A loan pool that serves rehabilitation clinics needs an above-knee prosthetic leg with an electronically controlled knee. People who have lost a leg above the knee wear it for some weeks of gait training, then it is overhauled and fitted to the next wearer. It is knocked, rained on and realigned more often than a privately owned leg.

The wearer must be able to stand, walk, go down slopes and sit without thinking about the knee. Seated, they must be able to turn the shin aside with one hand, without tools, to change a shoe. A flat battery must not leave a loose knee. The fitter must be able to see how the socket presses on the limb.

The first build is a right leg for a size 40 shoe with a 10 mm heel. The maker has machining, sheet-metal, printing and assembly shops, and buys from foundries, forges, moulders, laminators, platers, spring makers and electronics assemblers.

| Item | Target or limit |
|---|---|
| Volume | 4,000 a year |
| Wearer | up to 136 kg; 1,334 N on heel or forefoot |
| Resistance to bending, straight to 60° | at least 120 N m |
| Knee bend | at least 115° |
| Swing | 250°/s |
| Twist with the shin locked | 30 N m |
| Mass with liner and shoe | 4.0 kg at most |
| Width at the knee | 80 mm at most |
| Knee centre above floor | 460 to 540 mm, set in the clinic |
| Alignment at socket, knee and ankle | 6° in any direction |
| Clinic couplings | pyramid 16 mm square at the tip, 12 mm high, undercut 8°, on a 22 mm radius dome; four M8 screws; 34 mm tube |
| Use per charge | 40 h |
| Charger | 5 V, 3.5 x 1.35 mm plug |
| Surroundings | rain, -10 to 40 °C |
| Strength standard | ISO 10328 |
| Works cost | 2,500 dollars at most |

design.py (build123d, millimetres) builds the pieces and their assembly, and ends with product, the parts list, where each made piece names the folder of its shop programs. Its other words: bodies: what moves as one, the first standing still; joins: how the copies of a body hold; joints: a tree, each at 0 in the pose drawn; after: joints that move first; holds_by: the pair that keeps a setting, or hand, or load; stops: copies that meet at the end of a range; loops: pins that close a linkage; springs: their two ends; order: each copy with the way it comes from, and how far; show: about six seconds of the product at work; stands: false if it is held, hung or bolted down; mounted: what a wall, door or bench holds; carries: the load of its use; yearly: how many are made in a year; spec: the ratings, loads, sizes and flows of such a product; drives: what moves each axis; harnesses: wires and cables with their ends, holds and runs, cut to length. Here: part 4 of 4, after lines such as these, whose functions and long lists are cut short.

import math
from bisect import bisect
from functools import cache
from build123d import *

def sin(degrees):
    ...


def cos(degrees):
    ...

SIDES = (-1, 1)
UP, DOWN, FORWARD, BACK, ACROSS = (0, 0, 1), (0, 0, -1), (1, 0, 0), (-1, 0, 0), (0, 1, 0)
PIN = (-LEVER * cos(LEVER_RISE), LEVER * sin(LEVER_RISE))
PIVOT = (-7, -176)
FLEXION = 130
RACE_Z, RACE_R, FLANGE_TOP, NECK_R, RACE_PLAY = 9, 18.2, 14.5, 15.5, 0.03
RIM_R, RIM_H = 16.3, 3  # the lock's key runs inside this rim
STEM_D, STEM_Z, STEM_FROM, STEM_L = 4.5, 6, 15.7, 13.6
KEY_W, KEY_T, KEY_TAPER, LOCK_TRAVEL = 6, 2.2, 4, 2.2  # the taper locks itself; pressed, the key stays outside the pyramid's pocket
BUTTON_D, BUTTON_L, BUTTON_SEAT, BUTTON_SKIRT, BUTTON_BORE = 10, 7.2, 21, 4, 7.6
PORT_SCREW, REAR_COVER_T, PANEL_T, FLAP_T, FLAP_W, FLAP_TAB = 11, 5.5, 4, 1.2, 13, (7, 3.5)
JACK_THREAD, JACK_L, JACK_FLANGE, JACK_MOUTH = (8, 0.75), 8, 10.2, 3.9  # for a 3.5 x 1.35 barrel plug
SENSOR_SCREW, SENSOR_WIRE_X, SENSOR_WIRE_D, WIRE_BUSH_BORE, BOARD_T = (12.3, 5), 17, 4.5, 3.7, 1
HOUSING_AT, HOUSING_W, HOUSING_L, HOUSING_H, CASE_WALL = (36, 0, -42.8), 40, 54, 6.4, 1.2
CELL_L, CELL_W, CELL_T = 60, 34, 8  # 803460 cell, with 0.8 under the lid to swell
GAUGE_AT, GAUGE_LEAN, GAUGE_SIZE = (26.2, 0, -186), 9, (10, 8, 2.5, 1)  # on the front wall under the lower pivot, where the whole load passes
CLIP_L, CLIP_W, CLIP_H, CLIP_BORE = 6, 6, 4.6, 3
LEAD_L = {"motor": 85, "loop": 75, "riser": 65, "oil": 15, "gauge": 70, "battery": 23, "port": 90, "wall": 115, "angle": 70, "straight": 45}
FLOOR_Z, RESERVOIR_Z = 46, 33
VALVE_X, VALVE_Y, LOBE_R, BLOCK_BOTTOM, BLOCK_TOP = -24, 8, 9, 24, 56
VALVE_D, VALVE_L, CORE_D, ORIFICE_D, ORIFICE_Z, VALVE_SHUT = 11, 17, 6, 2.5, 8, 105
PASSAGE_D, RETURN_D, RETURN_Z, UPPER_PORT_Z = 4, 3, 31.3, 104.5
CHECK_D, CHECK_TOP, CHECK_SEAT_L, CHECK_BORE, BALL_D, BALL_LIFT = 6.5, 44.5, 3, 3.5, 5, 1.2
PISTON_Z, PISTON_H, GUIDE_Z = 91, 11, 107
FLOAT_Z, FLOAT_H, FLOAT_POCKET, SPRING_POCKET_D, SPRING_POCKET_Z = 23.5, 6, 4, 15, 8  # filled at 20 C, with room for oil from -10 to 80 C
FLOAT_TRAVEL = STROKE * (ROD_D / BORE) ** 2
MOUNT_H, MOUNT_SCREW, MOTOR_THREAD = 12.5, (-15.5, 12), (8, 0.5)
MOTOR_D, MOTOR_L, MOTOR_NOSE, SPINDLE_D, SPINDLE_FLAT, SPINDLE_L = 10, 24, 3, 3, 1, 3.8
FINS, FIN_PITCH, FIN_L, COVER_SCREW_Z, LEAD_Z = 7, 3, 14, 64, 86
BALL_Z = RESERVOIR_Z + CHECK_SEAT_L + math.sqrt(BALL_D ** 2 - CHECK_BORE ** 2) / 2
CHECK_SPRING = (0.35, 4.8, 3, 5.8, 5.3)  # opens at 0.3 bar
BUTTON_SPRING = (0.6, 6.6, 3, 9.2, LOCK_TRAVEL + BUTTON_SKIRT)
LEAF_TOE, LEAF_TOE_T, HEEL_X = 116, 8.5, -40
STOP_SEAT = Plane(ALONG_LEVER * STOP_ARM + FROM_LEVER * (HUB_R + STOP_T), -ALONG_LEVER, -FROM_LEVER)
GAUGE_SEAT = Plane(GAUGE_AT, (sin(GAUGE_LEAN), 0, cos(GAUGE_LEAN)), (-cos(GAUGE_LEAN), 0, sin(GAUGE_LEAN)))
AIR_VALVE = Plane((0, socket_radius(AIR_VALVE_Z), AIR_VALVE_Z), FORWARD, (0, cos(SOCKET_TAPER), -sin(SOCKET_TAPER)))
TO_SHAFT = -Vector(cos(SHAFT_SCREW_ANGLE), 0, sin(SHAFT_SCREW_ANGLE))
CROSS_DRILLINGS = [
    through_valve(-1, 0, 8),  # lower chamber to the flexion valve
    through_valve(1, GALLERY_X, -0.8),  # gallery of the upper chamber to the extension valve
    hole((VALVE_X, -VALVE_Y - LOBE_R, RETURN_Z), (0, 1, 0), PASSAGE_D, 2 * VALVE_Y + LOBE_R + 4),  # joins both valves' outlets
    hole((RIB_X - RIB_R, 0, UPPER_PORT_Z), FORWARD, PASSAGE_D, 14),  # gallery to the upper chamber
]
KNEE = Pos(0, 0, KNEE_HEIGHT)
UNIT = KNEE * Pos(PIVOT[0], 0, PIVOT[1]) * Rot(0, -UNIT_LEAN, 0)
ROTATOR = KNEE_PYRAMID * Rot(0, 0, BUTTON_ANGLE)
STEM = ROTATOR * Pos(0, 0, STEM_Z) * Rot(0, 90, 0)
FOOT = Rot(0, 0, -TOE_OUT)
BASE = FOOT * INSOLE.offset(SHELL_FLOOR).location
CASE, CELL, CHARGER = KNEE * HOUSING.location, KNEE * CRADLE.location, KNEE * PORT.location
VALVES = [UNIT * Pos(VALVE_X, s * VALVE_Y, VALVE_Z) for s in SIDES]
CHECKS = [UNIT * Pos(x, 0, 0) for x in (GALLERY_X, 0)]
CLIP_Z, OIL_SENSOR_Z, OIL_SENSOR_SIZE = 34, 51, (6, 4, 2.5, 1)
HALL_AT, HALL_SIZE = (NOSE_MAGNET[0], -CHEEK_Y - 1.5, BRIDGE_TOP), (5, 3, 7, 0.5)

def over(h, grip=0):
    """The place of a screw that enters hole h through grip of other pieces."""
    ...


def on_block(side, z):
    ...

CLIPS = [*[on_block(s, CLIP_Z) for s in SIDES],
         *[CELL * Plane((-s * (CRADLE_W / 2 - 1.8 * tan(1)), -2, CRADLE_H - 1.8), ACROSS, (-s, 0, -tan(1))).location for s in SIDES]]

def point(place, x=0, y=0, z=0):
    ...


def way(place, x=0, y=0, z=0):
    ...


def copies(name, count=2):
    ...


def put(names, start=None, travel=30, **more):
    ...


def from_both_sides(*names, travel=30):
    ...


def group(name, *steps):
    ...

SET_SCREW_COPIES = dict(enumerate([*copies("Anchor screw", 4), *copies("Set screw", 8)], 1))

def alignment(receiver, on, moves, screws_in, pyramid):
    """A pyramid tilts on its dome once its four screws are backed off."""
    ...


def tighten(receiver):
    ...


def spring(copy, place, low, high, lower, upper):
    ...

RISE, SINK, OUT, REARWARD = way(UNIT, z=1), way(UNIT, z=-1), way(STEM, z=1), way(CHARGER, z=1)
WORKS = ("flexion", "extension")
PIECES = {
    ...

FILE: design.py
    **{name: {"bought": size, "finish": "stainless steel"} for name, size in {
        "Anchor screw": "ISO4026 M8x14", "Set screw": "ISO4026 M8x14", "Shaft screw": "ISO4026 M4x8", "Clamp screw": "ISO4762 M5x18", "Mount screw": "ISO4762 M2.5x18", "Sensor screw": "ISO4762 M2x5",
        "Case screw": "ISO7380 M2.5x6", "Port screw": "ISO7380 M2.5x12", "Cover screw": "ISO7380 M3x6", "Stop screw": "ISO7380 M3x8", "Toe screw": "ISO7380 M5x16",
        "Leaf screw": "ISO10642 M8x40", "End screw": "ISO10642 M4x12", "Fill screw": "ISO7380 M6x8", "Check ball": "BALL 5", "Nose magnet": "MAGNET 3x2"}.items()},
    **{name: {"bought": size, "material": "rubber NBR"} for name, size in {"Bore ring": "ORING 18.5x2", "Piston ring": "ORING 17x1.8", "Spindle ring": "ORING 3x1"}.items()},
    **{name: {"bought": size, "material": "rubber NBR, 90 Shore A"} for name, size in {"Sleeve ring": "ORING 9.5x1", "Nose ring": "ORING 8.5x1"}.items()},
}

ORDER = [
    *[group(f"valve {k}", put(f"Valve sleeve-{k}"), put(f"Nose ring-{k}", SINK), put(f"Sleeve ring-{k}", RISE), put(f"Spindle ring-{k}", SINK), put(f"Valve core-{k}", SINK))
      for k in (1, 2)],
    group("piston", put("Piston-1"), put("Piston ring-1", RISE), put("Piston seal-1", in_place="opened"), put("Guide band-1", in_place="opened")),
    group("eye", put("Piston rod-1"), put("Eye bush-1", (0, -1, 0))),
    group("rod", put("Rod guide-1"), put("Rod seal-1", SINK), put("Guide bush-1", SINK), put("Wiper-1", RISE), put("Back-up ring-1", in_place="opened"), put("Bore ring-1", SINK),
          put("@eye", RISE, 60), put("@piston", SINK)),
    group("reservoir", put("Reservoir piston-1"), put("Bore ring-2", RISE)),
    group("trunnion", put("Bottom cap-1"), *from_both_sides("Pivot bush")),
    group("hydraulic unit", put("Cylinder-1"), put(copies("Check spring"), SINK, 45), put(copies("Check ball"), SINK, 45), put(copies("Check seat"), SINK, 45),
          put("Relief valve-1", SINK, 45), put("Foot plug-1", SINK), *[put(f"Port plug-{k}", way(UNIT * over(h), z=1), 10) for k, h in enumerate(CROSS_DRILLINGS, 1)],
          put("@reservoir", SINK), put("Reservoir spring-1", SINK), put("@trunnion", SINK), put(["@valve 1"], RISE, 100), put(["@valve 2"], RISE, 100),
          put(copies("Coupler"), RISE, 80), put("Motor mount-1", RISE, 80), put(copies("Mount screw"), RISE, 85),
          *[put([f"Valve motor-{k}", f"Motor shaft-{k}"], RISE, 75) for k in (1, 2)],
          put("Return spring-1", RISE, 90), put("@rod", RISE, 50), put("Gallery plug-1", RISE, 20),
          put("Fill seal-1", way(UNIT, x=-1)), put("Fill screw-1", way(UNIT, x=-1)),  # after filling under vacuum, and topping up to 1.3 bar
          put("Valve cover-1", way(UNIT, x=-1), 40), put("Cover screw-1", way(UNIT, x=-1)), put("Oil sensor-1", (0, 1, 0)), *from_both_sides("Cable clip")),
    group("controller", put("Board housing-1"), put("Main board-1", BACK), put("Housing lid-1", BACK), put("Sound membrane-1", FORWARD)),
    group("battery", put("Battery cradle-1"), put("Battery-1", way(CELL, z=1)), put("Battery lid-1", way(CELL, z=1)), put("Cable clip-3", (0, -1, 0)), put("Cable clip-4", (0, 1, 0))),
    group("port", put("Rear cover-1"), put("Charging socket-1", REARWARD), put("Socket nut-1", way(CHARGER, z=-1))),
    group("head", put("Knee head-1"), put("Pyramid-1", UP, 40), put("Nose magnet-1", (0, -1, 0))),
    group("shaft", put("Knee shaft-1"), put("Magnet cup-1", (0, 1, 0)), put("Angle magnet-1", (0, 1, 0))),
    put("Frame-1"),
    *from_both_sides("Bearing cup", "Bearing needles"),
    put([*copies("Extension pad"), "Extension sensor-1"], UP),
    put("Flexion stop-1", list(STOP_SEAT.z_dir), 50), put("Stop screw-1", list(STOP_SEAT.z_dir), 50),
    put("Load gauge-1", path=[(-12, 0, 0), (0, 0, 120), (-80, 0, 0)]),
    put("@controller", path=[(-6, 0, 0), (0, 0, -12), (-80, 0, 0)]), put(["Case screw-1", "Case screw-2"], BACK, 70),
    put("@port", REARWARD), put("Port flap-1", REARWARD), put(copies("Port screw"), REARWARD),
    put("@battery", path=[(-25, 0, 0), (0, 0, 70), (-70, 0, 0)]), put(["Case screw-3", "Case screw-4"], way(CELL, z=1), 90),
    put("@hydraulic unit", path=[way(UNIT, z=100), (-70, 0, 0)]),
    put("Pivot axle-1", ACROSS, 60), *from_both_sides("Pivot screw"), put(["Lower seal-1", "Cell seal-1"], in_place="poured"),
    put("@head", path=[(-0.3, 0, 45)]), put(copies("Thrust washer"), UP, 35), put("@shaft", (0, 1, 0), 70), put(copies("Shaft screw"), list(-TO_SHAFT)),
    put("Rod pin-1", (0, -1, 0), 55), *from_both_sides("Pin cap"),
    put("Wire bush-1", (0, 1, 0)), put("Sensor board-1", (0, 1, 0)), put(copies("Sensor screw"), (0, 1, 0)), *from_both_sides("Axis cap"),
    put("Upper seal-1", in_place="poured"), group("top cover", put("Top cover-1"), put("Light pipe-1", DOWN)), put("@top cover", UP, 60),
    group("tube", put("Tube receiver-1"), put("Tube-1", UP)), put("@tube", DOWN, 60), put(copies("Clamp screw"), (0, 1, 0), 40),
    group("foot", put("Foot adapter-1"), put("Pyramid-2", UP, 40), put("Barrel nut-1", way(FOOT, y=1), 45), put("Collar-1", UP), put("Main leaf-1", way(FOOT, x=-1)),
          put("Back plate-1", way(FOOT, x=-1)), put(copies("Leaf screw"), way(FOOT, x=-1)), put(copies("Heel wedge"), DOWN), put("Base leaf-1", DOWN),
          put(copies("Toe screw"), way(BASE, z=1)), put("Sock-1", in_place="opened"),
          put("Foot shell-1", way(BASE, x=1), 200, turn={"at": point(BASE, LEAF_TOE), "axis": way(BASE, y=-1), "angle": 12})),
    put("@foot", DOWN), *tighten("foot"),
    group("rotator", put("Rotator body-1"), put("Rotator cover-1", DOWN), put("Lock stem-1", path=[way(STEM, z=-20), (0, 0, 25)]), put("Button spring-1", OUT), put("Rotator button-1", OUT),
          put("Rotator plate-1", UP), put("Rotator nut-1", UP)),
    put("@rotator", UP), *tighten("knee"),
    group("socket", put("Socket anchor-1"), put("Socket-1", UP, 50), put(copies("End screw", 4), UP, 290),  # bedded in the adhesive, airtight
          put("Air valve-1", list(AIR_VALVE.z_dir)), put("Tape-1", in_place="wound"), put("Liner-1", UP, 280)),
    put("@socket", UP), *tighten("socket"),
    put(["Shoe upper-1", "Shoe lace-1"], in_place="opened"), put(["Shoe sole-1", "Shoe tread-1"], DOWN),  # the shoe is pulled on as one
]


def plug_at(reference):
    return {"board": "Main board-1", "ref": reference, "keyed": "a label on each lead"}


def leads(copy, place, at, out, row, by="lead", pitch=0.8):
    return {"on": copy, "by": by, "at": point(place, *at), "out": way(place, *out), "row": way(place, *row), "pitch": pitch}


def via(place, *points):
    return [point(place, *p) for p in points]


def wires(end, first, *cores):
    """Cores (net, gauge and colour, amps) from the board's pin first onward."""
    return [[net, f"board.{first + k}", f"{end}.{k + 1}", f"{size} PTFE", amps] for k, (net, size, amps) in enumerate(cores)]


def sensor_cores(signal):
    return [("+3V3", "AWG30 red", 0.01), (signal, "AWG30 yellow", 0.001), ("GND", "AWG30 black", 0.01)]


def valve_harness(k, reference, net):
    """From a valve motor down the cylinder, in a loop over the lower pivot, and up the side of the battery."""
    s = SIDES[k - 1]
    cores = [(f"{net}_A", "AWG30 orange", 0.3), (f"{net}_B", "AWG30 brown", 0.3), *sensor_cores(f"{net}_POS")]
    return {"name": f"{WORKS[k - 1].capitalize()} valve lead", "after": "Pivot screw-2",
            "ends": {"board": plug_at(reference), "motor": leads(f"Valve motor-{k}", VALVES[k - 1], (0, 0, VALVE_L + MOUNT_H + MOTOR_L), UP, ACROSS)},
            "holds": {name: {"by": f"Cable clip-{n}", "at": point(CLIPS[n - 1], z=CLIP_H / 2), "along": way(CLIPS[n - 1], x=1)} for name, n in (("cylinder", k), ("cradle", k + 2))},
            "runs": [{"via": run, "cover": "sleeve"} for run in (
                ["motor", LEAD_L["motor"], *via(UNIT, (-19, s * 10.5, 98), (-12, s * 13, 92), (-9.5, s * 17, LEAD_Z), (-8.5, s * 20, 74), (-8.5, s * 20, OIL_SENSOR_Z)), "cylinder"],
                ["cylinder", LEAD_L["loop"], *via(KNEE, (-12, s * 20, -156), (0, s * 20.5, -159), (14, s * 21, -149)), "cradle", LEAD_L["riser"], *via(KNEE, (16.5, s * 21, -98)), "board"])],
            "wires": wires("motor", 1, *cores[::s])}


FLEXION_LEAD, EXTENSION_LEAD = valve_harness(1, "J2", "FLEX"), valve_harness(2, "J3", "EXT")
EXTENSION_LEAD["ends"] |= {"gauge": leads("Load gauge-1", KNEE * GAUGE_SEAT.location, (GAUGE_SIZE[0] / 2, 0, 1.5), FORWARD, ACROSS),
                           "oil": leads("Oil sensor-1", on_block(1, OIL_SENSOR_Z), (-OIL_SENSOR_SIZE[0] / 2, 0, 1.5), BACK, ACROSS)}
EXTENSION_LEAD["runs"] += [["oil", LEAD_L["oil"], "cylinder"],
                           {"via": ["gauge", LEAD_L["gauge"], *via(KNEE, (24, 8, -168), (19, 19, -156)), "cradle"], "cover": "twisted"}]
EXTENSION_LEAD["wires"] += [*wires("gauge", 6, *[(net, f"AWG32 {colour}", 0.001) for net, colour in (("GND", "grey"), ("GAUGE_N", "white"), ("GAUGE_P", "green"), ("+3V3", "violet"))]),
                            *wires("oil", 10, ("OIL_NTC", "AWG32 blue", 0.001)), ["GND", "board.6", "oil.2", "AWG32 grey PTFE", 0.001]]

# Rails
#   CHARGE  5 V, 0.3 A      charging socket > charger lead > J6 > charger U3
#   VBAT    3.7 V, 0.7 A    protected cell > battery lead > J1 > fuse F1, 1.5 A
#   +3V3    3.3 V, 0.15 A   regulator U4, from VBAT
# Users
#   flexion valve motor, 0.3 A, and its position sensor      bridge U2 > J2 > flexion valve lead
#   extension valve motor, 0.3 A, and its position sensor    bridge U7 > J3 > extension valve lead
#   load gauge on the frame, oil sensor on the cylinder      amplifier U6 < J3 < extension valve lead
#   knee angle sensor                                        controller U1 < J4 < angle lead
#   full extension sensor                                    controller U1 < J5 < extension sensor lead
# There is no stop button: before the cell is empty the controller turns the flexion valve to its safe, stiff setting.
HARNESSES = [
    FLEXION_LEAD, EXTENSION_LEAD,
    {"name": "Battery lead", "after": "Case screw-4",
     "ends": {"board": plug_at("J1"), "cell": leads("Battery-1", CELL, (0, CELL_L / 2, CASE_WALL + CELL_T / 2), ACROSS, BACK, pitch=1)},
     "runs": [["cell", LEAD_L["battery"], "board"]],
     "wires": wires("cell", 1, ("CELL", "AWG28 red", 0.7), ("CELL_NTC", "AWG28 white", 0.001), ("GND", "AWG28 black", 0.7))},
    {"name": "Charger lead", "after": "@port",
     "ends": {"board": plug_at("J6"), "socket": leads("Charging socket-1", CHARGER, (0, 0, PANEL_T - JACK_L - 2), DOWN, ACROSS, "solder", 4)},
     "holds": {"wall": {"by": "tape", "on": "Frame-1", "at": point(KNEE, 26.2, -9, PIVOT[1]), "along": (sin(9), 0, cos(9))}},
     "runs": [["socket", LEAD_L["port"], *via(KNEE, (-28, 0, -177), (-22, 0, -190), (PIVOT[0], -3, -194), (18, -9, -191)), "wall", LEAD_L["wall"], *via(KNEE, (33, 0, -125), (36, 0, -95)), "board"]],
     "wires": wires("socket", 1, ("CHARGE", "AWG28 red", 0.3), ("GND", "AWG28 black", 0.3))},
    {"name": "Angle lead", "after": "Sensor board-1",
     "ends": {"board": plug_at("J4"), "sensor": {"board": "Sensor board-1", "ref": "J1", "out": (0, -1, 0)}},
     "runs": [{"via": ["sensor", LEAD_L["angle"], *via(KNEE, (SENSOR_WIRE_X, 21, 4), (21, 20.3, 10), (29, 20, 10.5), (36, 15, 8), (36, 7, 3)), "board"], "cover": "sleeve"}],
     "wires": wires("sensor", 1, *sensor_cores("ANGLE"))},
    {"name": "Extension sensor lead", "after": "@controller",
     "ends": {"board": plug_at("J5"), "sensor": leads("Extension sensor-1", KNEE * Pos(HALL_AT), (HALL_SIZE[0] / 2, 0, HALL_SIZE[2] / 2), FORWARD, UP)},
     "runs": [["sensor", LEAD_L["straight"], *via(KNEE, (33, -17, 9), (35, -8, 5)), "board"]],
     "wires": wires("sensor", 1, *sensor_cores("STRAIGHT"))},
]

product = {
    "name": "Above-knee prosthesis with a microprocessor-controlled hydraulic knee",
    "yearly": 4000,
    "pieces": PIECES,
    "bodies": {
        "socket": ["Socket-1", "Liner-1", "Tape-1", "Air valve-1", "Socket anchor-1", *copies("End screw", 4)],
        "rotator plate": ["Rotator plate-1"],
        "rotator": ["Rotator body-1", "Rotator nut-1", "Rotator cover-1", "Button spring-1"],
        "button": ["Lock stem-1", "Rotator button-1"],
        "head": ["Knee head-1", "Pyramid-1", "Knee shaft-1", *copies("Shaft screw"), "Magnet cup-1", "Angle magnet-1", "Nose magnet-1", "Rod pin-1", *copies("Pin cap"),
                 *copies("Bearing needles"), *copies("Thrust washer")],  # the needles roll and the washers float between head and frame
        "shin": ["Frame-1", *copies("Bearing cup"), *copies("Axis cap"), "Top cover-1", "Light pipe-1", *copies("Extension pad"), "Flexion stop-1", "Stop screw-1", "Extension sensor-1",
                 "Sensor board-1", *copies("Sensor screw"), "Wire bush-1", "Board housing-1", "Main board-1", "Housing lid-1", "Battery cradle-1", "Battery-1", *copies("Case screw", 4),
                 "Battery lid-1", "Sound membrane-1", "Upper seal-1", "Lower seal-1", "Cell seal-1", "Load gauge-1",
                 "Cable clip-3", "Cable clip-4", "Rear cover-1", "Charging socket-1", "Socket nut-1", "Port flap-1", *copies("Port screw"), *copies("Clamp screw"),
                 "Pivot axle-1", *copies("Pivot screw"), "Tube-1", "Tube receiver-1"],
        "cylinder": ["Cylinder-1", *copies("Port plug", 4), "Gallery plug-1", "Foot plug-1", "Relief valve-1", "Fill seal-1", "Fill screw-1", *copies("Check seat"), *copies("Check spring"), "Reservoir spring-1", "Bottom cap-1",
                     *copies("Pivot bush"), "Return spring-1", "Rod guide-1", "Guide bush-1", "Rod seal-1", "Wiper-1", "Bore ring-1", "Back-up ring-1", *copies("Valve sleeve"), *copies("Sleeve ring"),
                     *copies("Nose ring"), *copies("Spindle ring"), "Motor mount-1", *copies("Mount screw"), *copies("Valve motor"), "Valve cover-1", "Cover screw-1", "Oil sensor-1", *copies("Cable clip")],
        "rod": ["Piston rod-1", "Piston-1", "Piston ring-1", "Piston seal-1", "Guide band-1", "Eye bush-1"],
        "reservoir": ["Reservoir piston-1", "Bore ring-2"],
        **{f"{work} core": [f"{name}-{k}" for name in ("Valve core", "Coupler", "Motor shaft")] for k, work in enumerate(WORKS, 1)},
        **{f"{work} ball": [f"Check ball-{k}"] for k, work in enumerate(WORKS, 1)},
        "foot": ["Foot adapter-1", "Pyramid-2", "Barrel nut-1", "Collar-1", "Main leaf-1", "Base leaf-1", "Back plate-1", *copies("Leaf screw"), *copies("Toe screw"),
                 *copies("Heel wedge"), "Foot shell-1", "Sock-1", "Shoe upper-1", "Shoe lace-1", "Shoe sole-1", "Shoe tread-1"],
        **{f"set screw {k}": [name] for k, name in SET_SCREW_COPIES.items()},
    },
    # Metal threads have a thread locker, which also keeps the bottom cap clocked,
    # and seals the piston, the check seats and the relief valve; the air valve's thread has a sealant. They stand as plain threads
    "joins": [
        *[[a, b, "glue"] for a, b in (
            ("Socket-1", "Socket anchor-1"), ("Tape-1", "Socket-1"), ("Rotator cover-1", "Rotator body-1"), ("Magnet cup-1", "Knee shaft-1"), ("Angle magnet-1", "Magnet cup-1"),
            ("Nose magnet-1", "Knee head-1"), ("Extension sensor-1", "Frame-1"), ("Battery-1", "Battery cradle-1"), ("Oil sensor-1", "Cylinder-1"), ("Tube-1", "Tube receiver-1"),
            ("Load gauge-1", "Frame-1"), ("Extension pad-1", "Frame-1"), ("Extension pad-2", "Frame-1"), ("Rotator button-1", "Lock stem-1"), ("Foot plug-1", "Cylinder-1"),
            ("Pyramid-1", "Knee head-1"), ("Pyramid-2", "Foot adapter-1"),  # retaining compound only takes up the play of the pinned shanks
            ("Sound membrane-1", "Board housing-1"), ("Upper seal-1", "Board housing-1"), ("Lower seal-1", "Board housing-1"), ("Cell seal-1", "Battery cradle-1"),
            ("Cable clip-1", "Cylinder-1"), ("Cable clip-2", "Cylinder-1"), ("Cable clip-3", "Battery cradle-1"), ("Cable clip-4", "Battery cradle-1"),
            ("Light pipe-1", "Top cover-1"), ("Heel wedge-1", "Base leaf-1"), ("Heel wedge-2", "Base leaf-1"))],
        *[[a, b, "press"] for b, pressed in {
            "Knee head-1": ["Rod pin-1"], **{f"Coupler-{k}": [f"Valve core-{k}", f"Motor shaft-{k}"] for k in (1, 2)},
            "Frame-1": [*copies("Bearing cup"), "Wire bush-1"],
            "Cylinder-1": [*copies("Port plug", 4), "Gallery plug-1"],  # they slip in and are then expanded into the wall
            "Bottom cap-1": copies("Pivot bush"), "Rod guide-1": ["Guide bush-1", "Wiper-1"], "Piston rod-1": ["Eye bush-1"], "Foot adapter-1": ["Collar-1"]}.items() for a in pressed],
        *[[a, "Frame-1", "snap"] for a in (*copies("Axis cap"), "Top cover-1")], *[[a, "Knee head-1", "snap"] for a in copies("Pin cap")],
        ["Foot shell-1", "Base leaf-1", "snap"], ["Frame-1", "Tube-1", "clamp"],
        ["Housing lid-1", "Board housing-1", "weld"], ["Battery lid-1", "Battery cradle-1", "weld"],  # ultrasonic and tight; each is changed as a whole
        ["Liner-1", "Socket-1", "press"],  # its rings seal on the wall, and the air valve lets out what is under them
        ["Sock-1", "Foot shell-1", "rests"],  # it goes on round the leaves, inside the shell
    ],
    "joints": [
        *alignment("socket", "socket", "rotator plate", "socket", "Rotator plate-1"),
        {"name": "rotator", "type": "hinge", "on": "rotator plate", "moves": "rotator", "at": point(ROTATOR, z=RACE_Z + RIM_H), "axis": UP,
         "after": {"button": LOCK_TRAVEL}, "holds_by": ["Lock stem-1", "Rotator plate-1"]},
        {"name": "button", "type": "slide", "on": "rotator", "moves": "button", "at": point(STEM, z=STEM_FROM), "axis": way(STEM, z=-1), "range": [0, LOCK_TRAVEL]},
        *alignment("knee", "rotator", "head", "rotator", "Pyramid-1"),
        {"name": "knee", "type": "hinge", "on": "head", "moves": "shin", "at": point(KNEE), "axis": (0, 1, 0), "range": [0, FLEXION], "holds_by": "load"},
        {"name": "lower pivot", "type": "hinge", "on": "shin", "moves": "cylinder", "at": point(UNIT), "axis": (0, 1, 0)},
        {"name": "piston", "type": "slide", "on": "cylinder", "moves": "rod", "at": point(UNIT, z=GUIDE_Z), "axis": SINK},
        # The oil that the rod displaces sets the reservoir's travel, and the flow against their springs the balls' lift
        {"name": "reservoir", "type": "slide", "on": "cylinder", "moves": "reservoir", "at": point(UNIT, z=FLOAT_Z), "axis": SINK, "range": [0, FLOAT_TRAVEL], "holds_by": "load"},
        *[{"name": f"{work} valve", "type": "hinge", "on": "cylinder", "moves": f"{work} core", "at": point(place, z=ORIFICE_Z), "axis": RISE, "range": [0, VALVE_SHUT]}
          for work, place in zip(WORKS, VALVES)],
        *[{"name": f"{work} check", "type": "slide", "on": "cylinder", "moves": f"{work} ball", "at": point(place, z=BALL_Z), "axis": RISE, "range": [0, BALL_LIFT], "holds_by": "load"}
          for work, place in zip(WORKS, CHECKS)],
        *alignment("foot", "shin", "foot", "shin", "Pyramid-2"),
    ],
    "loops": [{"between": ["rod", "head"], "at": point(KNEE, PIN[0], 0, PIN[1]), "axis": (0, 1, 0)}],
    "stops": [{"joint": "knee", "at": 0, "between": ["Knee head-1", "Extension pad-1"]}, {"joint": "knee", "at": FLEXION, "between": ["Knee head-1", "Flexion stop-1"]},
              {"joint": "button", "at": 0, "between": ["Lock stem-1", "Rotator body-1"]}, {"joint": "button", "at": LOCK_TRAVEL, "between": ["Rotator button-1", "Rotator body-1"]},
              *[{"joint": f"{work} valve", "at": at, "between": [f"Coupler-{k}", "Motor mount-1"]} for k, work in enumerate(WORKS, 1) for at in (0, VALVE_SHUT)]],
    "springs": [spring("Return spring-1", UNIT, FLOOR_Z, PISTON_Z, "cylinder", "rod"),
                spring("Reservoir spring-1", UNIT, SPRING_POCKET_Z, FLOAT_Z + FLOAT_POCKET, "cylinder", "reservoir"),
                spring("Button spring-1", STEM, BUTTON_SEAT, BUTTON_SEAT + BUTTON_SPRING[4], "rotator", "button"),
                *[spring(f"Check spring-{k + 1}", CHECKS[k], CHECK_TOP - CHECK_SPRING[4], CHECK_TOP, f"{work} ball", "cylinder") for k, work in enumerate(WORKS)]],
    # The knee itself has no drive: the wearer moves it and the two valves brake it.
    "drives": [{"joint": f"{work} valve", "by": [f"Valve motor-{k}", f"Motor shaft-{k}"], "rated": 0.03, "peak": 0.06, "speed": 1200} for k, work in enumerate(WORKS, 1)],
    "harnesses": HARNESSES,
    "order": ORDER,
    "show": [
        {"move": {"socket pyramid.tilt": 0, "knee pyramid.tilt": 0, "knee": 65, "reservoir": 0.85 * FLOAT_TRAVEL, "flexion check": BALL_LIFT}, "seconds": 0.7},
        {"move": {"knee": 0, "reservoir": 0, "flexion check": 0, "extension check": BALL_LIFT, "flexion valve": 80, "extension valve": 40}, "seconds": 0.7},
        {"move": {"knee": FLEXION, "reservoir": 0.85 * FLOAT_TRAVEL, "flexion check": BALL_LIFT, "extension check": 0, "flexion valve": 0, "extension valve": 0}, "seconds": 1.3},
        {"move": {"knee": 90, "reservoir": FLOAT_TRAVEL, "flexion check": 0, "button": LOCK_TRAVEL}, "seconds": 0.5},
        {"move": {"rotator": 70}, "seconds": 1}, {"move": {"rotator": 0}, "seconds": 1},
        {"move": {"knee": 0, "reservoir": 0, "button": 0}, "seconds": 1},
    ],
    "stands": False,
    "mounted": ["Socket-1"],  # on the wearer's thigh
    "carries": [{"on": ["Base leaf-1"], "newtons": 1334, "way": UP}],  # a wearer of 136 kg
    "spec": {
        "grams": 3660,  # 3,110 for the leg, and an estimate of 550 for liner, sock and shoe
        "volts": 3.7, "watts": 0.15, "run_hours": 40,
        "loads": [{"in": "Cylinder-1", "bar": 250},
                  *[{"on": "Base leaf-1", "newtons": 1334, "way": UP, "at": point(BASE, x)} for x in (HEEL_X, LEAF_TOE)]],  # the wearer on the heel, and on the forefoot
        "flows": [{"of": "oil", "bar": bar, "in": point(UNIT, 6, 0, start), "out": point(UNIT, 6, 0, end), "bore": 2,
                   "open": {f"{work} valve": 0, f"{work} check": BALL_LIFT}, "shut": {f"{work} valve": VALVE_SHUT}}
                  for work, bar, start, end in zip(WORKS, (210, 35), (BLOCK_TOP, UPPER_PORT_Z), (UPPER_PORT_Z, BLOCK_TOP))],
    },
}
